Hello,

We build leak detectors and bench freeze dryers, and we also sell pumps to laboratories. Oil from the pumps we buy now gets into customers' chambers. Please design us a small dry scroll vacuum pump, about 3,000 a year.

It should pump at least 5 m³/h, start against a chamber full of air and get below 0.05 mbar. No oil or grease may reach the pumped gas, and no room air may leak into it. Freeze dryers send water vapour, which must not condense inside. The operator should be able to set the vapour handling by hand, in gloves, to off and two strengths. If the mains fails, the chamber must not fill back through the pump.

The bay is 420 mm long, 250 wide and 310 high, lifting point included, and the pump may weigh 22 kg. It is hoisted in from above and held by M8 bolts on 260 x 160 mm, the 260 lengthwise. Hoses are DN 25 ISO-KF on both sides. The inlet hose comes from above, the exhaust hose from the side.

One version must serve 100 to 240 V, 50 and 60 Hz, through an IEC C14 inlet. Our control cable has a 15-pole D-sub plug with RS-485 on poles 13 to 15. We also need keys on the pump and 24 V outlets for two small accessories.

It runs day and night at 10 to 35 °C, next to people and sensitive instruments: under 55 dB(A), and under 3 mm/s of vibration at the feet. We want 20,000 hours before a workshop overhaul. Wear parts may need changing once a year at most, by the user, with hand tools and without touching the bearings.

We turn, mill, grind, assemble and test in house. Around us are press and sheet-metal shops, foundries, forges, plastics and rubber moulders, extruders, spring makers, welders, platers, motor winders and board assemblers.

Regards,
Head of product, vacuum equipment

---

**What the numbers ask for**

At 3,000 rpm, 5 m³/h needs 28 cm³ a turn before any leakage. A small dry pump loses a good part of its sweep, so I aim well above that. The hard cases are:
- the start, with the chamber at atmosphere, when torque and gas thrust peak;
- continuous running at ultimate pressure, when the atmosphere loads the moving scroll;
- 20,000 hours, which is 3.6 billion turns.

**Keeping grease and room air out of the gas**

| Choice | Taken | Rejected, and why |
|---|---|---|
| Stop the scroll turning, seal the drive | One metal bellows, stiff in twist | Three small guide cranks and a shaft seal: greased bearings and a rubbing seal beside the gas |
| Moving scroll | One-sided | Two-sided balances the thrust, but a second fixed scroll, 29 deep with a 10 mm floor, makes 380 into 419 mm; the bay has 420, and the fan needs air in front |
| Crank throw | 2 mm | 3 mm: the bellows' end folds work like ±11.5 mm of stroke, not ±7.7 |
| Motor | Permanent magnets and an electronic drive | Two-pole induction motor: its speed follows the mains, so 60 Hz raises the orbiting force 1.44 times, and 100 and 230 V need different connections |

The bellows joins the moving scroll to the housing's bulkhead. Bearings and grease lie inside it or behind the bulkhead, in air. Gas lies outside the bellows. Its end stroke is 3 x 106 x 2 / 83 = 7.7 mm, for a mean diameter of 106 and a length of 83. It has four thin plies, since thin plies bend with less stress. I estimate ±150 MPa, still to be tested.

**The spiral**

The walls are 3.6 thick with 0.1 at each flank, so the pitch is 2 x (2 + 3.6 + 0.1) = 11.4 and the channel is 7.8 wide. It is 29 deep, 3.7 times its width, which a long cutter can still finish. Five turns put the last one at a mean radius of about 60. Two pockets, each 2π x 60 long, 2 wide on average and 29 deep, sweep 44 cm³. That is 7.9 m³/h at 3,000 rpm. I expect about 6 at the inlet.

The wall tips clear the opposite floor by 0.2. A PTFE strip closes that gap. It floats on a sponge cord squeezed by 0.4, so it follows wear and heat. Every 27 mm or so the groove narrows to 1.65 and grips the 1.75 strip.

**Thrust, fits and balance**

Air inside the bellows pushes the scroll forward with π/4 x 106² x 0.1 = 880 N. At the start, gas pushes it aft with an estimated 1,200 N. Angular contact bearings in pairs take both: 7204 on the crank, 7305 on the shaft. Screwed retainers clamp the outer rings, which stand 0.1 proud of their bores.

The load goes round with the crank, so the outer rings are shrunk in by 0.05. Aluminium outgrows steel, and the main fit is used up after 0.05 / (62 x 9.5e-6) = 85 K, at about 105 °C. The main inner rings are a push fit, so the shaft draws out forward.

Scroll and bellows carry an estimated 3,950 g mm, or 390 N at 3,000 rpm. One weight cannot sit in their plane. A front weight of 5,625 g mm opposite the crank and a rear one of 1,350 on the crank's side cancel force and couple. The surplus balances the crank pin and what sits on it. About 40 g mm should remain: 40e-6 x 314 / 19 = 0.7 mm/s.

**Wet gas and mains failure**

Both valves use the same rubber plate and spring. The plate covers an 8 mm port and lifts at 0.13 bar, by 3 mm at most. One sits over the centre port and shuts when the pump stops. The other admits ballast air to a half-compressed pocket, so vapour is pushed out before it condenses. A knob turns a disc through three clicks 120° apart: shut, 1.0 mm orifice, 1.4 mm orifice. The second passes twice the area of the first.

**Motor, mains and cooling air**

The peak is 1 N m. At 3,000 rpm that would be 314 W, more than the drive's 300 W, so the drive slows down there. The rotor has eight poles, so the motor is fed at 200 Hz. The drive board lies in the base, and two thermal pads carry its heat into the casting. A 24 V, 120 mm fan in front blows over the fixed scroll's fins. The air then leaves along the housing's fins and through a trough above the board. A fan on the shaft could not sit there, since the scrolls close off the shaft's front end.

**Pieces, materials and how they are made**

| Pieces | Material | Process, and what it asks |
|---|---|---|
| Housing | Aluminium A356 | Gravity die cast, turned, milled; draft, 1.5 stock, pores sealed with resin |
| Base, rear cover | Aluminium A380 | Pressure die cast; 3 mm walls, cored bosses |
| Both scrolls | Aluminium 6061-T6 | Forged, machined, hard anodised; draft and stock |
| Fan cover, knob | PA6-GF30 | Injection moulded; a side core for the cover's knob opening, while its exhaust opening is milled |
| Knob cap | TPE | Injection moulded |
| Tip seals | Filled PTFE | Cut from sheet |
| Bellows; its flanges | Stainless 316L; 304 | Hydroformed; turned; laser welded at thin lips |
| Crankshaft | 42CrMo4 | Turned, milled, ground; reliefs beside seats |
| Retainers, weights | S235 | Laser cut; weights broached and ground |
| Shim, spacers | C45 | Turned from tube, faces ground |
| Stator and rotor cores | M400-50A | Stamped and stacked |
| Winding | Copper | Wound on the stator's teeth, varnished |
| Port flanges, valve guide | Stainless 304, 303 | Turned; thread reliefs |
| Ballast body, disc | 6061-T6, brass | Turned, drilled |
| Valve plates | FKM | Compression moulded; no flash on the seal face |
| Valve and detent springs | Stainless 304 | Coiled from wire, ends closed |
| Bottom plate; panel and inlet frame | Galvanised steel; aluminium 5052 | Laser cut |
| Labels, thermal pads | PET, silicone | Blanked |
| Drive board | FR4 | Four layers, placed and soldered |

At 3,000 a year, tools pay for the castings, forgings and mouldings. Retainers, weights and plates come off the laser without one. Bearings, locknuts, magnets, fan, connectors, O-rings, the sintered filter, the M8 eye bolt and all screws are bought.

**Putting it together**

1. Heat the housing; drop in main bearings, spacers and wound stator.
2. Build the crank set: retainer, crank bearings, scroll, front weight, shim, bellows. Slide it in from the front.
3. From behind, fit the main retainer, whose screws also draw up the bellows' rear flange. Add spacer, rotor, rear weight and locknut.
4. Gauge the tip gap from the joint face and grind the shim if needed. Fit the rear cover.
5. Fit the seals and the fixed scroll with its valves, guided by two long dowels.
6. Fit the wired base, plug in the motor, close the bottom.
7. Fit fan cover, knob, port flanges and eye.

**Check against the brief**

| Target | Verdict |
|---|---|
| 5 m³/h; start from atmosphere; 0.05 mbar | To be tested; 7.9 m³/h swept |
| No oil or grease in the gas, no air leaking in | No greased part or shaft seal on the gas side; leak rate to be tested |
| Vapour: off and two strengths | Settings met; condensation and gloved use to be tested |
| No filling back | Missed with ballast open: its plate lets room air in once the pump stops. Before release, the ballast's air path needs a valve that is sprung shut and held open only while the motor runs. Its place in that path, a switched output on the drive board, whose seven connectors are all taken, and the leads between them have to be worked out. The model still lacks this valve. With ballast shut, to be tested |
| 420 x 250 x 310 mm | Size met: 380 x 220.5 x 279 with the eye. Place open: the front stands 229.5 ahead of the bolts' middle, so with bolts centred in the bay it would stick out by 229.5 - 210 = 19.5. The buyer has yet to say where they lie; if centred, the base's lugs or the length must change |
| 22 kg, hoisted | Met: about 19 kg calculated, M8 eye on top |
| M8 on 260 x 160 | Met: 9 mm slots |
| DN 25 ISO-KF, from above and side | Met |
| C14, D-sub, keys, two 24 V outlets | Met |
| 100 to 240 V; 10 to 35 °C day and night | To be tested |
| 55 dB(A) | To be tested |
| 3 mm/s | 0.7 calculated; to be tested |
| 20,000 h | To be tested; main bearings estimated at 50,000 h, bellows fatigue is the main risk. The smaller crank bearings carry the same thrust; their life and the grease's must be worked out before release |
| User service once a year | Bearings stay untouched; hand tools do, since socket screws hold knob, cover and fixed scroll, and the exhaust flange takes a 17 mm hexagon key; strip life, estimated at two years, to be tested |

What I accept:
- There is no relief valve inside. At high inlet pressure the drive slows down, so the first part of pump-down is slower.
- Each pump may need its own shim ground.
- Knob and exhaust flange must come off before the fan cover.
- Taking the base off means cutting two ties and taking the motor's leads out of their plug.
- The grille's 6 mm slots keep fingers, but not wires, from the fan.

design.py (build123d, millimetres) builds the pieces and their assembly, and ends with product, the parts list, where each made piece names the folder of its shop programs. Its other words: bodies: what moves as one, the first standing still; joins: how the copies of a body hold; joints: a tree, each at 0 in the pose drawn; holds_by: the pair that keeps a setting, or hand, or load; stops: copies that meet at the end of a range; couples: gears, screws, belts and cables; followers: pushed along until they touch; springs: their two ends; order: each copy with the way it comes from, and how far; show: about six seconds of the product at work; yearly: how many are made in a year; spec: the ratings, loads, sizes and flows of such a product; harnesses: wires and cables with their ends, holds and runs, cut to length. Part 1 of 3:

FILE: design.py
"""Dry scroll vacuum pump, 6 m3/h. The joint face of housing and fixed scroll is y = 0; the fan end is -y."""
from functools import cache
from math import cos, degrees, radians, sin, sqrt, tan

from build123d import *


AXIS_Z, FRONT_L, REAR_Y = 145, 120, 260
CORE = {3: 2.5, 4: 3.3, 5: 4.2, 6: 5, 8: 6.8}  # tap drills
RUN_OUT = 3  # a tapped hole is drilled this much deeper than its thread
STOCK = 1.5  # on cast and forged faces that are machined

# Scrolls: two-centre spirals that sweep 44 cm3 a turn
THROW, WALL_T, FLANK_GAP, WALL_H, TIP_GAP = 2, 3.6, 0.1, 29, 0.2
PITCH = 2 * (THROW + WALL_T + FLANK_GAP)
LAST = {1: 10, -1: 9}  # last half turn of the fixed (1) and the orbiting (-1) wall
GROOVE_SHORT, SEAL_GAP = {1: 12, -1: 0}, 15  # degrees: groove short of the wall's end; seal short of the groove's, to grow when warm
GROOVE_W, GROOVE_DEEP, SEAL_W, SEAL_T, CORD_D = 2, 2.9, 1.75, 2, 1.5  # the seal floats on a sponge cord, squeezed by 0.4
PINCH_W, PINCH_STEP, CHANNEL_RUN = 1.65, 27, 4  # pinch points grip the seal; the channel runs on, in degrees, past the orbiting wall's end
SUCTION_R, SUCTION_W, SUCTION_ARC = 71, 16, (93, 128)
FLANGE_R, FLANGE_T, SCROLL_R, SCROLL_T, BOSS_H = 96, 12, 83, 39, 68
BOLT_R, BOLT_START, DOWEL_ANGLES, JACK_ANGLES, SPOT_D = 90, 87, (51, 267), (33, 213), 13
DOWEL_D, DOWEL_L, DOWEL_DEEP, DOWEL_FIT = 5, 45, 12, 0.02  # tight in the housing, free in the scroll, which they guide before the walls mesh
MAIN_RING, BELLOWS_RING, RING_CORD, RING_W, RING_DEEP = 164, 100, 2.5, 3.3, 1.9
PLATE_R, PLATE_Y, LAND_R, LAND_Y, HUB_R, HUB_Y = 75, 10, 71, 16, 35, 44
HUB_BOLT_R, NUT_ROOM_D, NUT_ROOM_Y = 29.5, 40, 7.5

# Valves
SEAT_Z, PORT_D, CHAMBER_D, CHAMBER_H, LIFT, CROSS_Z = 41, 8, 16.5, 13, 3, 45.5
GUIDE_Z, GUIDE_D, GUIDE_AF, GUIDE_HEAD, FINE_PITCH = 63, 18, 27, 5, 1.5
POPPET_D, POPPET_AF, POPPET_T, POPPET_STEM, POPPET_HUB, SPRING_SEAT = 15.5, 12.5, 2.5, 4, 1, 6.8
VALVE_RING, SMALL_CORD, SMALL_DEEP, SMALL_W = 19, 2, 1.5, 2.6
BALLAST_ANGLE, BALLAST_Z, BALLAST_FACE, BALLAST_OFF, BALLAST_ARC, DUCT_Z, DUCT_D = 135, 42, 84, 11, 4, 48, 4
BODY_D, BODY_T, POST_D, BODY_SCREWS, AIR_D, AIR_RING = 50, 9.5, 8, [(-5, 17), (-5, -17)], 3, 5
DISC_D, DISC_T, DISC_GAP, DETENT_R, BALL_D, DIMPLE_D, DIMPLE_H = 56, 5, 0.05, 21.5, 4, 3, 1.5
BODY_SINK, AIR_DEEP, BALLAST_FOOT, FEED_D, SEAT_DEEP = 4.5, 1.1, 15, 2.5, 2
ORIFICES = {120: 1.0, 240: 1.4}  # knob angle: bore

# Ballast knob, from the top of its disc
KNOB_D, KNOB_SKIRT, KNOB_BRIM, KNOB_H, KNOB_WALL, CAP_T, WELL_D = 62, 2.5, 4.5, 27.5, 2.5, 1.5, 6.4
KNOB_SCREWS, FILTER_X, FILTER_THREAD = [(-17, 0), (13.5, 10.5), (13.5, -10.5)], 18, (9.73, 0.907)  # G 1/8
KNOB_OUTLINE = [(32, 0, 26), (20, 24, 6), (0, 9.5, 25), (-25.5, 8, 7.4), (-25.5, -8, 7.4), (0, -9.5, 25), (20, -24, 6)]

# Ports: DN 25 ISO-KF
KF_D, KF_RIM, KF_TAPER, KF_RECESS, KF_DEEP, KF_NECK, KF_BORE = 40, 3, 15, 26.2, 2.5, 28, 20
PORT_H, COLLAR_D, COLLAR_H, COLLAR_AF, PORT_THREAD, PORT_L, PORT_HOLE = 19, 36, 6.5, 32, 26, 14, 19
SOCKET_AF, SOCKET_Z = 17, -2  # for a hexagon key, since the cover hides the exhaust's flats
INLET_X, INLET_Y, INLET_Z, EXHAUST_X, EXHAUST_Y = -47, REAR_Y - 207.5, 257, -114, REAR_Y - 298
INLET_FACE, EXHAUST_FACE = INLET_Z - AXIS_Z - PORT_H, -EXHAUST_X - PORT_H

# Drive, along y
MAIN, CRANK = (25, 62, 17), (20, 47, 14)  # bearings: bore, outside, width
NOSE_Y, MAIN_Y, SPACER_L, BULKHEAD_Y, SHEET_T, CRANK_SHIM = 65, 69, 28, 115, 3, 1
# The load goes round with the crank, so the outer rings are shrunk in, and are still tight at 100 C. It stands still on the
# main inner rings, which are a push fit (g5) under the locknut: the shaft draws out forward and leaves its bearings in place.
MAIN_SEAT, PIN_SEAT, MAIN_BORE, HUB_BORE = MAIN[0] - 0.01, CRANK[0] + 0.01, MAIN[1] - 0.05, CRANK[1] - 0.05
NIP, RETAINER_D, RING_LAND = 0.1, 94, 54  # outer rings stand proud of their bores by the nip, so that the retainers clamp them hot or cold
MAIN2_Y = MAIN_Y + MAIN[2] + SPACER_L
RETAINER_Y, MOTOR_Y = MAIN2_Y + MAIN[2], MAIN2_Y + MAIN[2] + SPACER_L
BOSS_Y, HUB_L = RETAINER_Y - NIP, HUB_Y - NIP
STACK_L, STATOR_D, STATOR_BORE = 25, 135, RETAINER_D + 2  # key, screws, retainer and bearings pass through the stator
SLOTS, TOOTH_W, YOKE, END_TURNS, AIR_GAP = 12, 12, 7, (14, 18), 0.5  # the longer end turns hold the connections
POLES, MAGNET_W, MAGNET_T, MAGNET_R, SHRINK_FIT, ROTOR_HOLES = 8, 24, 3, 43.2, 0.1, (28, 16)
WEIGHT_Y, WEIGHT_T, WEIGHT_R, WEIGHT_HUB = 51, (12.7, 11.4), (45, 31), 19  # front and rear; ground on both faces
SHAFT_D, SHOULDER_D, SPACER_D, NUT_D, NUT_T, KEY_W, KEY_DEEP = 24, 26, 32, 20, 6, 6, 3.5
KEY_RISE, ROTOR_SEAT = 2.8, SHAFT_D - 0.04
NUT_Y = MOTOR_Y + STACK_L + WEIGHT_T[1]
SHIM_Y = WEIGHT_Y + WEIGHT_T[0]
KEYS = [(WEIGHT_Y + 1, 10, MAIN[0]), (MOTOR_Y + 2, 32, SHAFT_D)]  # start, length, shaft diameter
BELLOWS_D, BELLOWS_BORE, PILOT_D, PILOT_L, PAD_R, WELD_LIP = 116, 96, 74, 15, 60, (117, 113, 1.5)  # lip: outside, bore, height
FRONT_RING, REAR_RING = (140, 95, 5, 64.5), (WELD_LIP[0], PILOT_D + 0.1, 8, 41.5)  # bellows flanges: outside, bore, thickness, bolt radius
TIMING_D, TIMING_L, TIMING_PROUD = 4, 12, 5  # pins at both flanges, which are welded in a jig, set the scrolls in phase
BELLOWS_Y = LAND_Y + FRONT_RING[2] + WELD_LIP[2], BULKHEAD_Y - REAR_RING[2] - WELD_LIP[2]
BELLOWS_L = BELLOWS_Y[1] - BELLOWS_Y[0]

# Housing, about the shaft's axis
HOUSING_L, LEAD_IN_D, LEAD_IN_Y, CHAMBER_R = 249, 136, MOTOR_Y + STACK_L + 6, 80
FLARE = [(0, -STOCK), (FLANGE_R, -STOCK), (FLANGE_R, 13, 30), (87, 52, 150), (83.8, 95), (0, 95)]
BARREL = [(0, -STOCK), (88, -STOCK), (81, 188, 60), (77, 208, 60), (76.4, HOUSING_L + STOCK), (0, HOUSING_L + STOCK)]
FIN_L, FIN_TIP_R, FIN_T, FIN_BLEND, SIDE_FINS, TOP_FINS = 247, (97, 89), 3.4, 2, range(-30, 71, 20), range(-40, 41, 20)
PLINTH_X, PLINTH_Z, PLINTH_L, RATING_Y, RATING_FINS = 76, -75, 221, (24, 78), (-30, -10, 10)
RATING, RATING_R, RATING_TILT = (50, 58), 90, 7.5  # the rating plate lies on a pad, curved about an axis that leans with the barrel
RATING_PLACE = Pos(-1, sum(RATING_Y) / 2, 0) * Rot(0, 0, -RATING_TILT) * Rot(0, -97.5, 0) * Pos(0, -RATING_R * tan(radians(RATING_TILT)), RATING_R)
EYE_Y, EYE_FACE, CABLE_Y, LID_BOLT_R, LID_EAR_T, LID_TAP = 102, 98, 208, 73.5, 6, 11.5
SET_SCREW, CABLE_HOLE = (0, MOTOR_Y + STACK_L / 2, -81), 9.5  # the screw locks the stator when the housing is hot
MOUNTS = [(x, y) for x in (-69, 69) for y in (35.5, 210.5)]

# Base
BASE_W, BASE_Y, BASE_Z, DECK_X, DECK_Z, LUG_Z, BASE_WALL, END_DRAFT = 200, (-9.5, 228.5), 3, 82, 69, 14, 3, 1.5
SLOT_X, SLOT_Y, SLOT_W = 80, (REAR_Y - 20.5 - 260, REAR_Y - 20.5), 9
LUGS = [Pos(x, y, 0) * Rot(0, 0, turn) for x in (-SLOT_X, SLOT_X) for y, turn in zip(SLOT_Y, (0, 180))]
TROUGH_X, TROUGH_Z, TOWER_SEAT = (40, 63), 41, 61
LABEL, PANEL, FILM_T, PANEL_T = (182, 33), (214, 47), 0.5, 1
LABEL_PLANE = Plane((91.5, 116, 36), (0, 1, 0), (cos(radians(17)), 0, sin(radians(17))))
PANEL_PLANE = Plane((-92, 110.5, 36), (0, -1, 0), (-cos(radians(15.5)), 0, sin(radians(15.5))))
MAINS, DSUB, KEY_AT = (-36.5, 9), (11, 6.5), [(41.5, 6.5), (57, 6.5)]  # on the panel
LAMP_AT, SOCKET_AT = [(37.5 + 8 * i, -3.5) for i in range(4)], [(86.5, 10.5), (86.5, -8)]
FRAME, FRAME_T, C14 = (43, 41), 2, (27.4, 19.8)  # IEC 60320 C14 cut-out
MAINS_BOLTS = [(u, v) for u in (-17, 17) for v in (-16, 16)]
MAINS_SCREWS = [(MAINS[0] + u, MAINS[1] + v) for u, v in MAINS_BOLTS]
JACK_SCREWS, DSUB_BACK = [(DSUB[0] + u, DSUB[1]) for u in (-16.65, 16.65)], (27.5, 10.7)  # IEC 60807 shell size 2
FLOOR_T, FLOOR_X, FLOOR_Y, NOTCH = 1.5, 96.5, (-6, 225), (51, 202)
FLOOR_SCREWS, FEET = [(-92.5, 1), (92.5, 1), (-92.5, 218)], [(-80, 11), (80, 11), (-80, 199), (80, 191.5)]
BOARD, BOARD_Y, BOARD_Z = (110, 180, 1.6), 102, 34
BOARD_HOLES = [(x, y) for x in (-33, 33) for y in (-85, 20, 85)]
SINKS, SINK, SINK_T, PAD_T, EARTH = [(-8, 102), (8, 142)], (62, 24), 2, 2.5, (-70, 180, 55)  # thermal pads under inverter and rectifier: places, size, gap, thickness
SLEEVE, LOCK_T, PLUG_Z = (10, 6, 44), 0.5, 26
PLUG_PLANE = Plane((0, BASE_Y[0] + (PLUG_Z - BASE_Z) * tan(radians(END_DRAFT)), PLUG_Z), (1, 0, 0), (0, -1, tan(radians(END_DRAFT))))  # socket of the fan

# Fan cover: radius, height above its rim, corner radius
COVER = [(0, FRONT_L), (26, FRONT_L, 60), (63, 115.8, 10), (72.5, 119, 8), (90.2, 107, 22), (91.4, 77, 30), (103.3, 60, 30), (106.5, 0)]
COVER_WALL, COVER_BOLT_R, COVER_BOLT_ANGLE, BADGE_D, KNOB_HOLE, EXHAUST_HOLE = 3, 73, 99, 46, 66, 47
GRILLE_R, GRILLE_PITCH, GRILLE_W, SPOKE_W, NOTCH_Z, NOTCH_Y = 28.3, 9.2, 6, 3.2, 11.5, -74
CHIN_X, CHIN_Y, COLLAR_FACE = (68, 57), -134, 98
BUMP, BUMP_ANGLE, HOOD, HOOD_ANGLE = (79, 20), 82, (16, 93), 138  # offset from the axis, radius
FAN, FAN_T, FAN_HOLES, FAN_Z, FAN_STRUT = 120, 25, 105, 100, 20

# Wiring: ties on saddles, which are screwed to bosses under the deck and in the cover's chin
SADDLE, SADDLE_FLOOR, SADDLE_BOSS = (9, 14, 6), 1.5, 6.5  # along the leads, across, high
SADDLES = {"rear": (-42, 203, 22, 190), "side": (-84, 124, 22, 270), "remote": (-70, 82, 55, 270), "panel": (-66, 61, 28, 330)}  # seat, heading of the leads
CHIN_SADDLE, CHIN_PILOT = (25, -105, 48), (2.4, 9)
TAB, TAB_Z, FAN_MOUTH = (0.8, 6.3, 8), -18, 2  # the inlet's tabs and their root; mouth of the fan's socket
PANEL_DEEP, SOCKET_DEEP, DSUB_DEEP, DSUB_PITCH = 8, 12, 12, (1.37, 1.42)  # to the backs of keys and lamps, of round sockets and of the D-sub
CONNECTORS = {"J1": (49, 69.4, 90), "J2": (49, -16.5, 90), "J3": (-3, -84, 0), "J4": (50, -52, -90), "J5": (50, -73, -90), "J6": (50, -82, -90), "J7": (39, -52, -90)}  # on the board: first pin, turn
PANEL_NETS = ["LED1", "KEY1", "LED2", "LED3", "KEY2", "LED4"]  # on J7, each beside its ground


def polar(r, angle):
    return r * cos(radians(angle)), r * sin(radians(angle))


def ring_of(r, count, start=0):
    return [polar(r, start + 360 * i / count) for i in range(count)]


def slope(angle):
    return tan(radians(angle))


def outline(points):
    """A face from corners (x, y) or (x, y, radius)."""
    face = Face(Wire.make_polygon([p[:2] for p in points]))
    for x, y, r in (p for p in points if len(p) > 2):
        face = face.fillet_2d(r, [face.vertices().sort_by_distance((x, y, 0))[0]])
    return face if face.normal_at().Z > 0 else -face


def spin(points, plane=Plane.XZ, mode=Mode.ADD):
    """Revolves a profile of (radius, length) about the plane's upright axis."""
    revolve(plane * outline(points), Axis(plane.origin, plane.y_dir), mode=mode)


def prism(face, plane, amount, taper=0, mode=Mode.ADD):
    extrude(plane * face, amount, dir=plane.z_dir, taper=taper, mode=mode)


def boss(at, along, d, length, draft=0, mode=Mode.ADD):
    """A round boss that is d across at its face and grows toward its root."""
    plane = Plane(at, z_dir=along)
    add(Solid.make_cone(d / 2, d / 2 + length * slope(draft), length, plane) if draft else Solid.make_cylinder(d / 2, length, plane), mode=mode)


def holes(places, along, d, depth, point=False):
    profile = [(0, 0), (d / 2, 0), (d / 2, depth), (0, depth + point * d / 2 * slope(20))]
    tool = Solid.revolve(Plane.XZ * outline(profile), 360, Axis.Z)
    add([Plane(p, z_dir=along) * tool for p in places], mode=Mode.SUBTRACT)


def tapped(places, along, d, depth):
    holes(places, along, CORE[d], depth + RUN_OUT, point=True)
    holes(places, along, d, depth)


def groove(at, along, bore, width, depth):
    """An O-ring groove in a face."""
    plane = Plane(at, z_dir=along)
    add(Solid.make_cylinder(bore / 2 + width, depth, plane) - Solid.make_cylinder(bore / 2, depth, plane), mode=Mode.SUBTRACT)


def at_z(places, z):
    return [(x, y, z) for x, y in places]


def at_y(places, y):
    return [(x, y, z) for x, z in places]


def box(x, y, z, mode=Mode.ADD):
    add(Solid.make_box(x[1] - x[0], y[1] - y[0], z[1] - z[0], Plane((x[0], y[0], z[0]))), mode=mode)


def oblong(x, y, w, h, r):
    return outline([(x + u * w / 2, y + v * h / 2, r) for u, v in ((-1, -1), (1, -1), (1, 1), (-1, 1))])


UP, DOWN, AFT, FORE = (0, 0, 1), (0, 0, -1), (0, 1, 0), (0, -1, 0)
SCROLL_BOLTS, DOWELS = ring_of(BOLT_R, 5, BOLT_START), [polar(BOLT_R, a) for a in DOWEL_ANGLES]
JACKS, COVER_BOLTS = [polar(BOLT_R, a) for a in JACK_ANGLES], ring_of(COVER_BOLT_R, 2, COVER_BOLT_ANGLE)
HUB_BOLTS, FRONT_BOLTS, REAR_BOLTS = ring_of(HUB_BOLT_R, 4, 45), ring_of(FRONT_RING[3], 6, 30), ring_of(REAR_RING[3], 6)
FRONT_PINS, REAR_PIN = [polar(FRONT_RING[3], a) for a in (0, 170)], polar(REAR_RING[3], 90)  # uneven, so that the bellows fits one way only
LID_BOLTS, FAN_BOLTS = ring_of(LID_BOLT_R, 3, 90), ring_of(FAN_HOLES / sqrt(2), 4, 45)
BALLAST = Plane((0, 0, BALLAST_Z), UP, (*polar(1, BALLAST_ANGLE), 0))  # in scroll and cover: z outward, x to the fan
EXHAUST = Plane((0, 0, -EXHAUST_Y), UP, (-1, 0, 0))


# ---- Housing, rear cover, base

def fin(offset, corner, broken=False):
    """A drafted cooling fin that points to +x, offset from the axis along z."""
    front, rear = (sqrt(r * r - offset * offset) for r in FIN_TIP_R)
    root = FIN_T / 2 + 32 * slope(2.5)
    with BuildPart() as part:
        section = outline([(front, -FIN_T / 2), (front, FIN_T / 2), (front - 32, root), (front - 32, -root)])
        way = Vector(rear - front, FIN_L, 0)
        extrude(Plane.XZ * section, way.length, dir=way.normalized())
        fillet(part.edges().filter_by(Axis.Z).group_by(Axis.Y)[-1].sort_by(Axis.X)[-1], corner)
        fillet(part.edges().filter_by(lambda e: e.length > FIN_L / 2).group_by(Axis.X)[-1], 1.5)
        if broken:  # room for the rating plate
            gap = [(50, RATING_Y[0] + 16), (50, RATING_Y[1] - 16), (100, RATING_Y[1] + 7), (100, RATING_Y[0] - 7)]
            prism(outline(gap), Plane.XY.offset(-5), 10, mode=Mode.SUBTRACT)
    return Pos(0, 0, offset) * part.part


FRONT_ROOM = [(CHAMBER_R - 1, -STOCK), (CHAMBER_R - 1.5, 20, 30), (75.5, 55, 30), (73.5, BULKHEAD_Y + 1, 5), (61, BULKHEAD_Y + 1),
              (58.5, BULKHEAD_Y - STOCK), (PILOT_D / 2 + STOCK, BULKHEAD_Y - STOCK), (PILOT_D / 2 + 1.3, 108), (36, 100), (34.8, NOSE_Y, 2),  # the nose leads the bellows' flange onto its pilot
              (25, NOSE_Y), (25, NOSE_Y + 2), (0, NOSE_Y + 2), (0, -STOCK)]
REAR_ROOM = [(66.3, HOUSING_L + STOCK), (64, 126, 4), (52, 126, 3), (50, BOSS_Y + STOCK, 1.5), (29.3, BOSS_Y + STOCK), (27.7, MAIN_Y + STOCK, 1),
             (25, MAIN_Y + STOCK), (25, NOSE_Y + 2), (0, NOSE_Y + 2), (0, HOUSING_L + STOCK)]
HOUSING_BORE = [(RING_LAND / 2, NOSE_Y - 1), (RING_LAND / 2, MAIN_Y), (MAIN_BORE / 2, MAIN_Y), (MAIN_BORE / 2, BOSS_Y - 1), (MAIN_BORE / 2 + 0.5, BOSS_Y),
                (53, BOSS_Y), (53, MOTOR_Y), (STATOR_D / 2, MOTOR_Y), (STATOR_D / 2, LEAD_IN_Y), (LEAD_IN_D / 2, LEAD_IN_Y + 2), (LEAD_IN_D / 2, HOUSING_L)]


def rating_pad():
    with BuildPart() as pad:
        add(RATING_PLACE * Solid.make_cylinder(RATING_R, 80, Plane((0, -40, -RATING_R), z_dir=AFT)))
        prism(oblong(sum(RATING_Y) / 2, -12, RATING_Y[1] - RATING_Y[0] + 1, RATING[1] + 2, 2), Plane.YZ.offset(-96), 26, -2, Mode.INTERSECT)
    return pad.part


@cache
def housing_casting():
    with BuildPart() as plinth:
        side = outline([(-STOCK, PLINTH_Z), (PLINTH_L, PLINTH_Z), (PLINTH_L + 4, -50, 30), (PLINTH_L + 17, -30), (-STOCK, -30)])
        prism(side, Plane.YZ.offset(-PLINTH_X), 2 * PLINTH_X)
        for x in (-60, 60):  # cored from below
            prism(oblong(x, 127, 20, 152, 4), Plane.XY.offset(PLINTH_Z), 15, 3, Mode.SUBTRACT)
    right, left = [fin(z, 3) for z in SIDE_FINS], [Rot(0, 180, 0) * fin(-z, 3, z in RATING_FINS) for z in SIDE_FINS]
    with BuildPart() as barrel:
        spin(BARREL, Plane.XY.rotated((0, 90, 0)))
        add([*right[:-1], *left[:-1], *(Rot(0, -90, 0) * fin(x, 5) for x in TOP_FINS)])
        fillet(edges(Select.NEW).filter_by(lambda e: e.bounding_box().size.Y > 3), FIN_BLEND)
    with BuildPart() as part:
        spin(FLARE, Plane.XY.rotated((0, 90, 0)))
        add([plinth.part, rating_pad()])
        for side in (1, -1):
            box(sorted((side * 26, side * TOP_FINS[-1])), (150, FIN_L), (58, SIDE_FINS[-1]))
        boss((INLET_X, INLET_Y, INLET_FACE + STOCK), DOWN, 41, 50, 2)
        boss((0, EYE_Y, EYE_FACE + STOCK), DOWN, 20, 18, 3)
        boss((0, INLET_Y, EYE_FACE), DOWN, 10, 14, 3)
        for x, z in LID_BOLTS:
            boss((x, HOUSING_L + STOCK, z), FORE, 12, 32, 2)
        for x, y in MOUNTS:
            boss((x, y, DECK_Z - AXIS_Z - STOCK), UP, 13, 4, 3)
        add([barrel.part, right[-1], left[-1]])
        spin(FRONT_ROOM, Plane.XY, Mode.SUBTRACT)
        spin(REAR_ROOM, Plane.XY, Mode.SUBTRACT)
        boss((INLET_X, INLET_Y, 40), UP, 18, 56, 1.5, Mode.SUBTRACT)
    return part.part


def make_housing():
    with BuildPart() as part:
        add(housing_casting())
        holes([(0, 0, 0)], FORE, 220, STOCK)
        holes([(0, HOUSING_L, 0)], AFT, 2 * FLANGE_R, STOCK)
        spin([(0, HOUSING_BORE[0][1]), *HOUSING_BORE, (0, HOUSING_L)], Plane.XY, Mode.SUBTRACT)
        holes([(0, 0, 0)], AFT, 2 * CHAMBER_R, PLATE_Y + 2)
        groove((0, BULKHEAD_Y, 0), FORE, PILOT_D, PAD_R - PILOT_D / 2, PILOT_L)  # seat and pilot of the bellows
        holes(at_y(REAR_BOLTS, BULKHEAD_Y), AFT, 5.5, 20)
        holes(at_y([REAR_PIN], BULKHEAD_Y), AFT, TIMING_D - DOWEL_FIT, 20)
        tapped(at_y(SCROLL_BOLTS, 0), AFT, 6, 12)
        holes(at_y(DOWELS, 0), AFT, DOWEL_D - DOWEL_FIT, DOWEL_DEEP + 1.5, point=True)
        tapped(at_y(LID_BOLTS, HOUSING_L), FORE, 5, LID_TAP)
        holes([(INLET_X, INLET_Y, INLET_FACE)], UP, 44, STOCK)
        port((INLET_X, INLET_Y, INLET_FACE), DOWN)
        holes([(0, EYE_Y, EYE_FACE)], UP, 24, STOCK)
        tapped([(0, EYE_Y, EYE_FACE)], DOWN, 8, 15)
        holes(at_z(MOUNTS, DECK_Z - AXIS_Z), DOWN, 16, STOCK)
        tapped(at_z(MOUNTS, DECK_Z - AXIS_Z), UP, 6, 14)
        holes([(0, CABLE_Y, -80)], UP, CABLE_HOLE, 16)  # motor leads
        holes([Vector(SET_SCREW) + DOWN], UP, 6, 16)
    return part.part


def port(at, along):
    """M26 x 1.5 with an O-ring seat, for a port flange"""
    holes([at], along, PORT_THREAD - FINE_PITCH, PORT_HOLE)
    holes([at], along, PORT_THREAD, PORT_L + 1)
    holes([at], along, PORT_THREAD + 2 * SMALL_W, SMALL_DEEP)


def make_rating_plate():
    half = degrees(RATING[1] / 2 / RATING_R)
    with BuildPart() as part:
        with BuildSketch(Plane.YZ):
            Rectangle(RATING[0], FILM_T, align=(Align.CENTER, Align.MIN))
        revolve(axis=Axis((0, 0, -RATING_R), AFT), revolution_arc=half)
        mirror(about=Plane.YZ)
    return part.part


def make_rear_cover():
    dome, lip = REAR_Y - HOUSING_L, LEAD_IN_D / 2 - 0.3
    with BuildPart() as part:
        spin([(0, dome), (25, dome, 150), (73.5, 5, 3), (74.5, 0), (lip, 0), (lip - 0.2, -3), (lip - 2.5, -3), (lip - 2.8, 3, 1.5), (25, dome - 3, 147), (0, dome - 3)])
        for x, y in LID_BOLTS:
            prism(Face(Wire.make_circle(6, Plane((x, y, 0)))), Plane.XY, LID_EAR_T, 3)
            boss((x, y, 0), UP, 5.8, LID_EAR_T + 1, 1.5, Mode.SUBTRACT)
    return part.part


def base_body(inset):
    """The base's outside, or with an inset the room within it."""
    half, top, low = BASE_W / 2 - inset, DECK_Z - inset, BASE_Z - 3 * bool(inset)
    with BuildPart() as part:
        with BuildSketch(Plane.XZ.offset(20)):
            with BuildLine():
                if inset:
                    Polyline((0, low), (half, low), (half - 0.3, LUG_Z - 4), (93.5 - inset * 1.7, 36), (DECK_X - inset * 0.8, top))
                else:
                    Polyline((0, low), (half, low), (half - 0.2, LUG_Z))
                    ThreePointArc((half - 0.2, LUG_Z), (93.3, 42), (DECK_X, top))
                Polyline((DECK_X - inset * 0.8, top), (TROUGH_X[1] + inset / 2, top), (TROUGH_X[0] + inset / 2, TROUGH_Z - inset), (0, TROUGH_Z - inset))
                mirror(about=Plane.YZ)
            make_face()
        extrude(amount=-270)
        lean = (DECK_Z - low) * slope(END_DRAFT)
        ends = [(BASE_Y[0] + inset, low), (BASE_Y[1] - inset, low), (BASE_Y[1] - inset - lean, DECK_Z), (BASE_Y[0] + inset + lean, DECK_Z)]
        prism(outline(ends), Plane.YZ.offset(-BASE_W), 2 * BASE_W, mode=Mode.INTERSECT)
    return part.part


def side_cut(plane, face, depth=0):
    """What a side core takes out of the base: a recess down to the plane, or with a depth a window behind it."""
    way = Vector(1 if plane.origin.X > 0 else -1, 0, 0)
    root = (plane * face).translate(way * -depth)
    grown = (plane * face.__class__(face.outer_wire().offset_2d((10 + depth) * slope(3)))).translate(way * 10)
    return Solid.make_loft([root.outer_wire(), grown.outer_wire()], ruled=True)


PANEL_OUTLINE = [(-PANEL[0] / 2, -PANEL[1] / 2, 3), (PANEL[0] / 2, -PANEL[1] / 2, 3), (PANEL[0] / 2, PANEL[1] / 2, 3), (MAINS[0] + 22, PANEL[1] / 2, 1), (MAINS[0] + 22, 30, 3),
                 (MAINS[0] - 22, 30, 3), (MAINS[0] - 22, PANEL[1] / 2, 1), (-PANEL[0] / 2, PANEL[1] / 2, 3)]
WINDOWS = [(*MAINS, 30, 23), (*DSUB, DSUB_BACK[0] + 0.3, 14), (49.5, 2, 32, 19)]  # behind the panel


def on_panel(places, z=0):
    return [PANEL_PLANE.from_local_coords((u, v, z)) for u, v in places]


def base_recesses():
    label = [side_cut(LABEL_PLANE, oblong(0, 0, LABEL[0] + 1, LABEL[1] + 1, 2.5))]
    panel = [side_cut(PANEL_PLANE, Face(outline(PANEL_OUTLINE).outer_wire().offset_2d(0.4)))]
    return label, panel + [side_cut(PANEL_PLANE, oblong(*w, 1.5), 9) for w in WINDOWS]


def lug_outline():
    with BuildSketch() as plan:
        with Locations((0, 15.5)):
            Circle(BASE_W / 2 - SLOT_X + 0.5)
        Rectangle(BASE_W - 2 * SLOT_X - 0.2, 25, mode=Mode.INTERSECT)
        with Locations((0, -10)):
            SlotCenterToCenter(20, SLOT_W, rotation=90, mode=Mode.SUBTRACT)
        fillet(vertices().group_by(Axis.Y)[0], 2)
    return plan.face()


def lug_pockets(grow=0):
    """The lugs are cored from below"""
    plan = outline([(-18, 10.8, 1), (-7.2, -1.5, 1), (-7.2, 7, 4), (7.2, 7, 4), (7.2, -1.5, 1), (18, 10.8, 1)])
    plan = Face(plan.outer_wire().offset_2d(grow)) if grow else plan
    return [place * extrude(Pos(0, 0, BASE_Z) * plan, 7.5 + grow, dir=UP, taper=3) for place in LUGS]


@cache
def base_casting():
    with BuildPart() as inner:  # bosses, towers and pads
        for x, y in MOUNTS:
            boss((x, y, BASE_Z + FLOOR_T), UP, 18, DECK_Z - BASE_Z - FLOOR_T, 0.8)
        for x, y in FLOOR_SCREWS:
            prism(oblong(x + (5 if x > 0 else -5), y, 16, 6, 2.9), Plane.XY.offset(BASE_Z + FLOOR_T), 35, -0.8)
        for x, y in BOARD_HOLES:
            boss((x, BOARD_Y + y, BOARD_Z), UP, 6, 6, 4)
        boss(EARTH, UP, 8.5, 13, 2)
        boss(Vector(EARTH) + (0, 0, 7.5), DOWN, 2.4, 7.5, 1.5, Mode.SUBTRACT)
        for x, y, z, _ in SADDLES.values():
            boss((x, y, z), UP, SADDLE_BOSS, DECK_Z - z, 1)
        x, y, z, _ = SADDLES["side"]  # its web parts the inlet from the remote socket
        prism(oblong(x - 8, y, 16, 2.5, 1), Plane.XY.offset(z), DECK_Z - z, -1)
        for x, y in SINKS:  # the insulating pads overhang these
            prism(oblong(x, y, SINK[0] - 2, SINK[1] - 2, 3), Plane.XY.offset(BOARD_Z + SINK_T), 4, -5)
        x, y = NOTCH[0] - 0.5, NOTCH[1] - 6  # wall round the open corner
        corner = [(x - 2, 230), (x - 2, y - 2), (102, y - 2), (102, y), (x, y), (x, 230)]
        prism(outline(corner), Plane.XY.offset(BASE_Z + FLOOR_T), 64, -0.9)
        add(base_body(1), mode=Mode.INTERSECT)
    with BuildPart() as lug:
        prism(lug_outline(), Plane.XY.offset(BASE_Z), LUG_Z - BASE_Z, 1.5)
        fillet(edges().group_by(Axis.Z)[-1], 0.8)
    with BuildPart() as part:
        add(base_body(0))
        fillet([e for e in edges() if e.center().Z > BASE_Z + 1 and (e.bounding_box().size.Y < 5 or e.center().Z > LUG_Z + 1)], 1.2)
        add([place * lug.part for place in LUGS])
        add([base_body(BASE_WALL), *lug_pockets()], mode=Mode.SUBTRACT)
        add(inner.part)
        for x, y in MOUNTS:
            boss((x, y, TOWER_SEAT), DOWN, 12, TOWER_SEAT, 0.9, Mode.SUBTRACT)
            boss((x, y, DECK_Z), DOWN, 6.6, DECK_Z - TOWER_SEAT, 2, Mode.SUBTRACT)
        holes([(0, CABLE_Y, TROUGH_Z)], DOWN, SLEEVE[0] + 0.5, BASE_WALL)
        add(sum(base_recesses(), []), mode=Mode.SUBTRACT)
    return part.part


def make_base():
    with BuildPart() as part:
        add(base_casting())
        tapped(at_z(FLOOR_SCREWS, BASE_Z + FLOOR_T), UP, 3, 8)
        holes([(x, BOARD_Y + y, BOARD_Z) for x, y in BOARD_HOLES], UP, 3, TROUGH_Z - BOARD_Z)
        tapped([EARTH], UP, 4, 8.5)
        tapped([seat[:3] for seat in SADDLES.values()], UP, 3, 8)
        holes(on_panel(MAINS_SCREWS + JACK_SCREWS), -PANEL_PLANE.z_dir, 3, 8)
        holes(on_panel(SOCKET_AT), -PANEL_PLANE.z_dir, 10, 8)
        holes([PLUG_PLANE.origin], -PLUG_PLANE.z_dir, 10, 8)
    return part.part


def make_bottom_plate():
    with BuildPart() as part:
        corners = [(-FLOOR_X, FLOOR_Y[0], 2), (FLOOR_X, FLOOR_Y[0], 2), (FLOOR_X, NOTCH[1], 2), (*NOTCH, 2), (NOTCH[0], FLOOR_Y[1], 2), (-FLOOR_X, FLOOR_Y[1], 2)]
        prism(outline(corners), Plane.XY, FLOOR_T)
        holes(at_z(MOUNTS[:3], 0), UP, 14, FLOOR_T)
        holes(at_z(FLOOR_SCREWS, 0), UP, 3.4, FLOOR_T)
    return part.part


def make_panel():
    with BuildPart() as part:
        with BuildSketch():
            add(outline(PANEL_OUTLINE))
            add([oblong(*MAINS, 30, 23, 1), oblong(*DSUB, 28.8, 11.4, 2), *(oblong(*p, 8.4, 8.4, 0.5) for p in KEY_AT)], mode=Mode.SUBTRACT)
            with Locations(DSUB):
                SlotCenterToCenter(JACK_SCREWS[1][0] - JACK_SCREWS[0][0], 3.4, mode=Mode.SUBTRACT)
            for places, d in ((MAINS_SCREWS, 3.4), (LAMP_AT, 3.2), (SOCKET_AT, 10.6)):
                with Locations(*places):
                    Circle(d / 2, mode=Mode.SUBTRACT)
        extrude(amount=PANEL_T)
    return part.part


def make_inlet_frame():
    with BuildPart() as part:
        prism(oblong(0, 0, *FRAME, 3) - oblong(0, 0, *C14, 1), Plane.XY, FRAME_T)
        holes(at_z(MAINS_BOLTS, 0), UP, 3.4, FRAME_T)
    return part.part


def make_label():
    with BuildPart() as part:
        prism(oblong(0, 0, *LABEL, 2), Plane.XY, FILM_T)
    return part.part


# ---- Fan cover: z runs from its rim to the grille

@cache
def cover_body(inset):
    """The cover's outside, or with an inset the room within it."""
    skin = outline([*COVER[1:-1], (COVER[-1][0] + 10 * slope(3), -10), (-10, -10), (-10, FRONT_L)])
    skin = Face(skin.outer_wire().offset_2d(-inset)) if inset else skin
    with BuildPart() as chin:
        low = CHIN_Y + inset
        prism(outline([(-40, 0), (-40, 90 - inset * 1.1), (low + 1, 49 - inset * 0.65, 32 - inset), (low, 0)]), Plane.YZ.offset(-70), 140)
        half = CHIN_X[0] - inset, CHIN_X[1] - inset
        prism(outline([(-half[0], -50), (-half[1], -140), (half[1], -140), (half[0], -50)]), Plane.XY, 95, 1.2, Mode.INTERSECT)
        fillet(edges().filter_by(lambda e: abs(e.center().X) > 50 and e.center().Y < -55 and e.center().Z > 5), 11 - inset)
    with BuildPart() as part:
        revolve(Plane.XZ * (skin & outline([(0, 0), (120, 0), (120, 130), (0, 130)])), Axis.Z)
        add(chin.part)
        fillet(edges(Select.NEW).filter_by(lambda e: e.center().Z > 1), 9 + inset)
        with Locations(polar(BUMP[0], BUMP_ANGLE)):  # bump over the top of the scroll
            bump = Cone(BUMP[1] + 0.6 - inset, BUMP[1] - inset, 34 - inset, align=(Align.CENTER, Align.CENTER, Align.MIN), mode=Mode.PRIVATE)
        add(Pos(0, 0, 54) * bump.fillet(8 - inset, bump.edges().sort_by(Axis.Z)[-1:]))
        spin([(0, 0), (HOOD[1] - inset, 0), (HOOD[1] - 0.8 - inset, 19 - inset / 3, 8 - inset), (HOOD[1] - 10 - inset, 32 - inset / 3), (0, 32 - inset / 3)],
             Plane((*polar(HOOD[0], HOOD_ANGLE), 0), (1, 0, 0), FORE))  # hood behind the knob
    return part.part


def knob_opening():
    flared = outline([(0, 80), (KNOB_HOLE / 2 - 0.4, 80), (KNOB_HOLE / 2, 100), (KNOB_HOLE / 2 + 6, 111), (0, 111)])
    return BALLAST * Solid.revolve(Plane.XZ * flared, 360, Axis.Z)


def cover_notch():
    return Solid.extrude(Plane.YZ.offset(-120) * outline([(NOTCH_Y + 0.5, -5), (NOTCH_Y, NOTCH_Z, 5), (-140, NOTCH_Z), (-140, -5)]), (240, 0, 0))


@cache
def cover_moulding():
    with BuildPart() as inner:
        for x, y in COVER_BOLTS:
            boss((x, y, BOSS_H), UP, 17.5, 50, 0.8)
        for x, y in FAN_BOLTS:
            boss((x, y, FAN_Z), UP, 8.5, 18, 1)
        boss(CHIN_SADDLE, UP, SADDLE_BOSS, 15, 1)
        spin([(59.6, FAN_Z), (61, FAN_Z), (61.4, 116), (59.2, 116)])  # duct to the fan
        add(cover_body(COVER_WALL / 2), mode=Mode.INTERSECT)
    with BuildSketch(Plane.XY.offset(110)) as grille:
        for i in reversed(range(4)):
            Circle(GRILLE_R + i * GRILLE_PITCH + GRILLE_W / 2)
            Circle(GRILLE_R + i * GRILLE_PITCH - GRILLE_W / 2, mode=Mode.SUBTRACT)
        with PolarLocations(0, 4, angular_range=180):
            Rectangle(FAN + 10, SPOKE_W, mode=Mode.SUBTRACT)
        fillet(vertices().filter_by(lambda v: abs(v.Y) > 0.1), 1.5)
    with BuildPart() as part:
        add(cover_body(0))
        spin([(0, 84), (KNOB_HOLE / 2 + 4.5, 84), (KNOB_HOLE / 2 + 3.5, COLLAR_FACE, 1.5), (0, COLLAR_FACE)], Plane(BALLAST.origin, BALLAST.x_dir, -BALLAST.y_dir))  # collar round the knob
        add([cover_body(COVER_WALL), cover_notch()], mode=Mode.SUBTRACT)
        add(knob_opening(), mode=Mode.SUBTRACT)
        add(inner.part)
        extrude(grille.sketch, 12, mode=Mode.SUBTRACT)
        for x, y in COVER_BOLTS:
            boss((x, y, BOSS_H + COVER_WALL), UP, 12.8, 50, 0.8, Mode.SUBTRACT)
        holes(at_z(COVER_BOLTS, BOSS_H), UP, 6.6, COVER_WALL)
        for x, y in FAN_BOLTS:
            boss((x, y, FAN_Z + 14), DOWN, 3.3, 14, 0.5, Mode.SUBTRACT)
        boss(Vector(CHIN_SADDLE) + (0, 0, CHIN_PILOT[1]), DOWN, *CHIN_PILOT, 0.5, Mode.SUBTRACT)
        prism(badge_outline(0.2), Plane.XY.offset(FRONT_L - FILM_T), FILM_T, mode=Mode.SUBTRACT)
    return part.part


def make_fan_cover():
    with BuildPart() as part:
        add(cover_moulding())
        holes([EXHAUST.offset(85).origin], EXHAUST.z_dir, EXHAUST_HOLE, 30)
    return part.part


def badge_outline(play):
    with BuildSketch() as badge:
        Circle(BADGE_D / 2 + play)
        with Locations((0, -BADGE_D / 2)):  # notch that sets it upright
            SlotCenterToCenter(3, 4 - 2 * play, rotation=90, mode=Mode.SUBTRACT)
    return badge.face()


def make_badge():
    with BuildPart() as part:
        prism(badge_outline(0), Plane.XY, FILM_T)
    return part.part


# ---- Scrolls: z runs from the joint face to the fan

def wall_arc(side, offset, k, start, sweep):
    """An arc (start, middle, end, centre) that lies offset outside the middle of half turn k of the fixed (1) or the orbiting (-1) wall."""
    way = side * (-1) ** k
    centre, r = Vector(0, way * PITCH / 4), PITCH * (1 + k / 2) + offset
    return [centre + Vector(polar(r, start + share * sweep - 90 * way)) for share in (0, 0.5, 1)] + [centre]


def spiral(side, offset, first, last, short=0):
    return [wall_arc(side, offset, k, 0, 180 - short * (k == last)) for k in range(first, last + 1)]


def groove_runs(side):
    """The seal's groove is a chain of slots, whose round ends overlap and leave a pinch point between them."""
    runs, gap = [], sqrt(GROOVE_W ** 2 - PINCH_W ** 2)
    for k in range(LAST[side] + 1):
        r, sweep = PITCH * (1 + k / 2), 180 - GROOVE_SHORT[side] * (k == LAST[side])
        count = round(r * radians(sweep) / PINCH_STEP)
        runs += [wall_arc(side, 0, k, i * sweep / count, sweep / count - degrees(gap / r)) for i in range(count)]
    return runs


def seal_groove(side, floor):
    with BuildSketch(Plane.XY.offset(floor)) as chain:
        for run in groove_runs(side):
            SlotArc(Edge.make_three_point_arc(*run[:3]), GROOVE_W)
    return chain.sketch


def half_round(a, b):
    return Edge.make_three_point_arc(a, (a + b) / 2 + (b - a).cross(Vector(UP)) / 2, b)


def band(side, width, short=0):
    """A strip with round ends along a wall."""
    outer, inner = (spiral(side, o, 0, LAST[side], short) for o in (width / 2, -width / 2))
    ends = [half_round(inner[0][0], outer[0][0]), half_round(outer[-1][2], inner[-1][2])]
    return Face(Wire([Edge.make_three_point_arc(*a[:3]) for a in outer + inner] + ends))


def channel_flanks(offset):
    return [spiral(1, way * offset, 0, LAST[1] - way, 180 - CHANNEL_RUN) for way in (-1, 1)]


def channel():
    """The room that the fixed wall leaves for the orbiting one."""
    outer, inner = channel_flanks(WALL_T / 2)
    ends = [half_round(outer[0][0], inner[0][0]), half_round(outer[-1][2], inner[-1][2])]
    return Face(Wire([Edge.make_three_point_arc(*a[:3]) for a in outer + inner] + ends))


def ballast_hole():
    """Where the ballast air enters: in the middle of the channel, where the pockets are shut."""
    off = PITCH / 4 * sin(radians(BALLAST_ANGLE))
    return Vector(polar(sqrt((PITCH * (1 + BALLAST_ARC / 2)) ** 2 - off ** 2) - off, BALLAST_ANGLE))


def forged_pad(face, foot, top, radius):
    with BuildPart() as pad:
        prism(face, Plane.XY.offset(foot), top - foot, 3.2)
        fillet(edges().group_by(Axis.Z)[-1], radius)
    return pad.part


@cache
def fixed_scroll_forging():
    with BuildPart() as part:
        spin([(0, -STOCK), (FLANGE_R - 0.2, -STOCK), (FLANGE_R, 1), (FLANGE_R - 0.7, FLANGE_T, 2), (SCROLL_R, FLANGE_T, 2), (SCROLL_R - 1.5, SCROLL_T, 2), (0, SCROLL_T)])
        pads = [Rot(0, 0, COVER_BOLT_ANGLE - 22.5 * i) * forged_pad(oblong(58, 0, 40, 7.4, 3.6), SCROLL_T, 61, 2) for i in range(12)]  # fins
        pads += [forged_pad(Face(Wire.make_circle(8, Plane((x, y, 0)))), SCROLL_T, BOSS_H + STOCK, 1.5) for x, y in COVER_BOLTS]
        pads += [forged_pad(Face(Wire.make_circle(19)), SCROLL_T, GUIDE_Z + STOCK, 2)]
        pads += [Rot(0, 0, a) * forged_pad(oblong(40, 0, 70, 20, 4), SCROLL_T, 57, 3) for a in (180, BALLAST_ANGLE)]  # ribs over the cross bores
        pads += [Rot(0, 0, 180) * forged_pad(oblong(EXHAUST_FACE - 15, 0, 38, 47, 6), 1, 60, 3)]
        pads += [Rot(0, 0, BALLAST_ANGLE) * forged_pad(oblong(BALLAST_FACE - 11, 0, 31, 57, 7), FLANGE_T, 70, 3)]
        add(pads)
    return part.part

def make_fixed_scroll():
    inward, feed = -BALLAST.z_dir, ballast_hole()
    on_boss = lambda x, y=0: BALLAST.from_local_coords((x, y, BALLAST_FACE))
    with BuildPart() as part:
        add(fixed_scroll_forging())
        holes([(0, 0, 0)], DOWN, 220, STOCK)
        with BuildSketch():
            add(channel())
            SlotArc(Edge.make_circle(SUCTION_R, Plane.XY, *SUCTION_ARC), SUCTION_W)
        extrude(amount=WALL_H, dir=UP, mode=Mode.SUBTRACT)
        extrude(seal_groove(1, 0), GROOVE_DEEP, dir=UP, mode=Mode.SUBTRACT)
        groove((0, 0, 0), UP, MAIN_RING, RING_W, RING_DEEP)
        holes(at_z(SCROLL_BOLTS, 0), UP, 6.6, FLANGE_T)
        holes(at_z(SCROLL_BOLTS, FLANGE_T - 1), UP, SPOT_D, 10)
        holes(at_z(DOWELS, 0), UP, DOWEL_D + DOWEL_FIT, FLANGE_T)
        holes(at_z(JACKS, 0), UP, 6, FLANGE_T)
        holes(at_z(COVER_BOLTS, BOSS_H), UP, 20, STOCK)
        tapped(at_z(COVER_BOLTS, BOSS_H), DOWN, 6, 13)
        # non-return valve and exhaust
        holes([(0, 0, GUIDE_Z)], UP, 40, STOCK)
        for d, depth in ((VALVE_RING + 2 * SMALL_W, SMALL_DEEP), (GUIDE_D, GUIDE_L + FINE_PITCH), (CHAMBER_D, GUIDE_Z - SEAT_Z), (PORT_D, GUIDE_Z - WALL_H)):
            holes([(0, 0, GUIDE_Z)], DOWN, d, depth)
        box((-110, -EXHAUST_FACE), (-30, 30), (-5, 70), Mode.SUBTRACT)
        port(EXHAUST.from_local_coords((0, 0, EXHAUST_FACE)), -EXHAUST.z_dir)
        holes([(-EXHAUST_FACE, 0, CROSS_Z)], -EXHAUST.z_dir, PORT_D, EXHAUST_FACE - 4)
        # gas ballast
        prism(oblong(BALLAST_FOOT, 0, 2 * BALLAST_Z, 80, 1), BALLAST.offset(BALLAST_FACE), 10, mode=Mode.SUBTRACT)
        holes([on_boss(BALLAST_OFF)], inward, CHAMBER_D, CHAMBER_H)
        groove(on_boss(BALLAST_OFF), inward, VALVE_RING, SMALL_W, SMALL_DEEP)
        tapped([on_boss(*p) for p in BODY_SCREWS], inward, 4, 8)
        holes([on_boss(DUCT_Z - BALLAST_Z)], inward, DUCT_D, BALLAST_FACE - feed.length + 2, point=True)
        holes([feed], UP, FEED_D, DUCT_Z)
    return part.part


def orbiting_scroll_forging():
    tip = WALL_H - TIP_GAP + STOCK
    with BuildPart() as part:
        spin([(0, tip), (71, tip, 3), (73, 2, 2), (77, 2, 1.5), (77.6, -5), (76.5, -LAND_Y - STOCK, 3), (39, -LAND_Y - STOCK, 5),
              (HUB_R + STOCK, -HUB_L - STOCK, 3), (20, -HUB_L - STOCK, 3), (17, -26, 5), (0, -26)])
    return part.part


PIN_Y, RELIEF, UNDERCUT = HUB_Y - 2 * CRANK[2], 0.8, 0.3
HUB_IN = [(HUB_BORE / 2 + 0.5, -HUB_L), (HUB_BORE / 2, 0.5 - HUB_L), (HUB_BORE / 2, CRANK_SHIM - PIN_Y), (NUT_ROOM_D / 2, CRANK_SHIM - PIN_Y), (NUT_ROOM_D / 2, -NUT_ROOM_Y)]


def make_orbiting_scroll():
    with BuildPart() as part:
        spin([(0, -TIP_GAP), (PLATE_R, -TIP_GAP), (PLATE_R, -PLATE_Y), (LAND_R, -PLATE_Y, 0.8), (LAND_R, -LAND_Y), (HUB_R, -LAND_Y, 0.8), (HUB_R, -HUB_L),
              *HUB_IN, (0, -NUT_ROOM_Y)])
        prism(band(-1, WALL_T), Plane.XY.offset(-TIP_GAP), WALL_H)
        extrude(seal_groove(-1, WALL_H - TIP_GAP - GROOVE_DEEP), GROOVE_DEEP, dir=UP, mode=Mode.SUBTRACT)
        groove((0, 0, -LAND_Y), UP, BELLOWS_RING, RING_W, RING_DEEP)
        tapped(at_z(FRONT_BOLTS, -LAND_Y), UP, 4, 8)
        holes(at_z(FRONT_PINS, -LAND_Y), UP, TIMING_D - DOWEL_FIT, TIMING_L - TIMING_PROUD + 1.5, point=True)
        tapped(at_z(HUB_BOLTS, -HUB_L), UP, 4, 10)
    return part.part


def make_tip_seal(side):
    with BuildPart() as part:
        prism(band(side, SEAL_W, GROOVE_SHORT[side] + SEAL_GAP), Plane.XY, SEAL_T)
    return part.part


def seal_cord(side):
    with BuildPart() as part:
        path = Wire([Edge.make_three_point_arc(*a[:3]) for a in spiral(side, 0, 0, LAST[side], GROOVE_SHORT[side] + SEAL_GAP)])
        with BuildSketch(Plane(path @ 0, z_dir=path % 0)):
            Circle(CORD_D / 2)
        sweep(path=path)
    return part.part


def make_fixed_tip_seal():
    return make_tip_seal(1)


def make_orbiting_tip_seal():
    return make_tip_seal(-1)


# ---- Drive: z runs to the rear, the crank points to +x

def tube(outside, bore, length, places=(), d=0):
    with BuildPart() as part:
        spin([(bore / 2, 0), (outside / 2, 0), (outside / 2, length), (bore / 2, length)])
        if places:
            holes(at_z(places, 0), UP, d, length)
    return part.part


def mirrored(places):
    """Places on the pump's section, for a piece whose z runs to the rear."""
    return [(x, -z) for x, z in places]


PILOT_LEAD = [(REAR_RING[1] / 2 + 0.8, REAR_RING[2]), (REAR_RING[1] / 2, REAR_RING[2] - 1.4)]


def make_bellows():
    return tube(BELLOWS_D, BELLOWS_BORE, BELLOWS_L)


def make_bellows_front_flange():
    with BuildPart() as part:
        add([tube(*FRONT_RING[:3], FRONT_BOLTS, 4.5), Pos(0, 0, FRONT_RING[2]) * tube(*WELD_LIP)])
        holes(at_z(mirrored(FRONT_PINS), 0), UP, TIMING_D + DOWEL_FIT, FRONT_RING[2])
    return part.part


def make_bellows_rear_flange():
    with BuildPart() as part:
        add([tube(*REAR_RING[:3], REAR_BOLTS, 5), Pos(0, 0, -WELD_LIP[2]) * tube(*WELD_LIP)])
        spin([(0, REAR_RING[2]), *PILOT_LEAD, (0, PILOT_LEAD[-1][1])], mode=Mode.SUBTRACT)
        holes(at_z(mirrored([REAR_PIN]), 0), UP, TIMING_D + DOWEL_FIT, REAR_RING[2])
        groove((0, 0, REAR_RING[2]), DOWN, BELLOWS_RING, RING_W, RING_DEEP)
    return part.part


CRANK_PIN = [(NUT_D / 2 - 1, PIN_Y - 7), (NUT_D / 2, PIN_Y - 6), (NUT_D / 2, PIN_Y - 1.5), (NUT_D / 2 - RELIEF, PIN_Y - 1.5), (NUT_D / 2 - RELIEF, PIN_Y + 0.5),
             (PIN_SEAT / 2, PIN_Y + 0.5), (PIN_SEAT / 2, HUB_Y - 2), (CRANK[0] / 2 - UNDERCUT, HUB_Y - 2), (CRANK[0] / 2 - UNDERCUT, HUB_Y), (SHOULDER_D / 2, HUB_Y), (SHOULDER_D / 2, HUB_Y + 2)]
SHAFT = [(SPACER_D / 2, HUB_Y + 2), (SPACER_D / 2, WEIGHT_Y), (MAIN[0] / 2 - UNDERCUT, WEIGHT_Y), (MAIN[0] / 2 - UNDERCUT, WEIGHT_Y + 2), (MAIN_SEAT / 2, WEIGHT_Y + 2),
         (MAIN_SEAT / 2, RETAINER_Y), (ROTOR_SEAT / 2, RETAINER_Y + 2), (ROTOR_SEAT / 2, NUT_Y - 1),
         (NUT_D / 2 - RELIEF, NUT_Y - 1), (NUT_D / 2 - RELIEF, NUT_Y + 1), (NUT_D / 2, NUT_Y + 1), (NUT_D / 2, NUT_Y + 8), (NUT_D / 2 - 1, NUT_Y + 9)]


def make_crankshaft():
    with BuildPart() as part:
        spin([(0, SHAFT[0][1]), *SHAFT, (0, SHAFT[-1][1])])
        spin([(0, CRANK_PIN[0][1]), *CRANK_PIN, (0, CRANK_PIN[-1][1])], Plane.XZ.shift_origin((THROW, 0, 0)))
        for start, length, d in KEYS:
            with BuildSketch(Plane.YZ.offset(d / 2 - KEY_DEEP)):
                with Locations((0, start + length / 2)):
                    SlotOverall(length, KEY_W, rotation=90)
            extrude(amount=KEY_W, mode=Mode.SUBTRACT)
    return part.part


def make_crank_retainer():
    return tube(2 * HUB_R, CRANK[1] - 6, SHEET_T, HUB_BOLTS, 4.5)


def make_main_retainer():
    return tube(RETAINER_D, RING_LAND, SHEET_T, REAR_BOLTS, 5.5)


def make_shim():
    """Ground to suit each pump: the tip gap is gauged from the joint face, and the ring slides off the drawn shaft."""
    return tube(SPACER_D, MAIN[0] + 0.1, MAIN_Y - SHIM_Y)


def make_spacer():
    return tube(SPACER_D, MAIN[0] + 0.1, SPACER_L)


def make_outer_spacer():
    return tube(MAIN[1] - 0.2, RING_LAND, SPACER_L)


def keyed_bore(d, length):
    holes([(0, 0, 0)], UP, d, length)
    box((0, d / 2 + KEY_RISE), (-KEY_W / 2, KEY_W / 2), (0, length), Mode.SUBTRACT)


def weight_outline(radius, side):
    with BuildSketch() as plan:
        Circle(radius)
        with Locations((-side * radius, 0)):
            Rectangle(2 * radius, 3 * radius, mode=Mode.SUBTRACT)
        Circle(WEIGHT_HUB)
        fillet(vertices().filter_by(lambda v: abs(v.X) < 0.01), 2)
    return plan.face()


def make_weight(radius, side, bore, length):
    with BuildPart() as part:
        prism(weight_outline(radius, side), Plane.XY, length)
        keyed_bore(bore, length)
    return part.part


def make_front_weight():
    return make_weight(WEIGHT_R[0], -1, MAIN[0], WEIGHT_T[0])


def make_rear_weight():
    return make_weight(WEIGHT_R[1], 1, SHAFT_D, WEIGHT_T[1])


def stator_slots():
    with BuildSketch() as slots:
        Circle(STATOR_D / 2 - YOKE)
        Circle(STATOR_BORE / 2 + 2.5, mode=Mode.SUBTRACT)
        with PolarLocations(STATOR_BORE / 2 + 10, SLOTS):
            Rectangle(40, TOOTH_W, mode=Mode.SUBTRACT)
    return slots.sketch


def make_stator_core():
    with BuildPart() as part:
        with BuildSketch():
            Circle((STATOR_D + SHRINK_FIT) / 2)
            Circle(STATOR_BORE / 2, mode=Mode.SUBTRACT)
            add(stator_slots(), mode=Mode.SUBTRACT)
            with PolarLocations(STATOR_BORE / 2 + 1, SLOTS, 180 / SLOTS):
                Rectangle(6, 3, mode=Mode.SUBTRACT)
        extrude(amount=STACK_L)
    return part.part
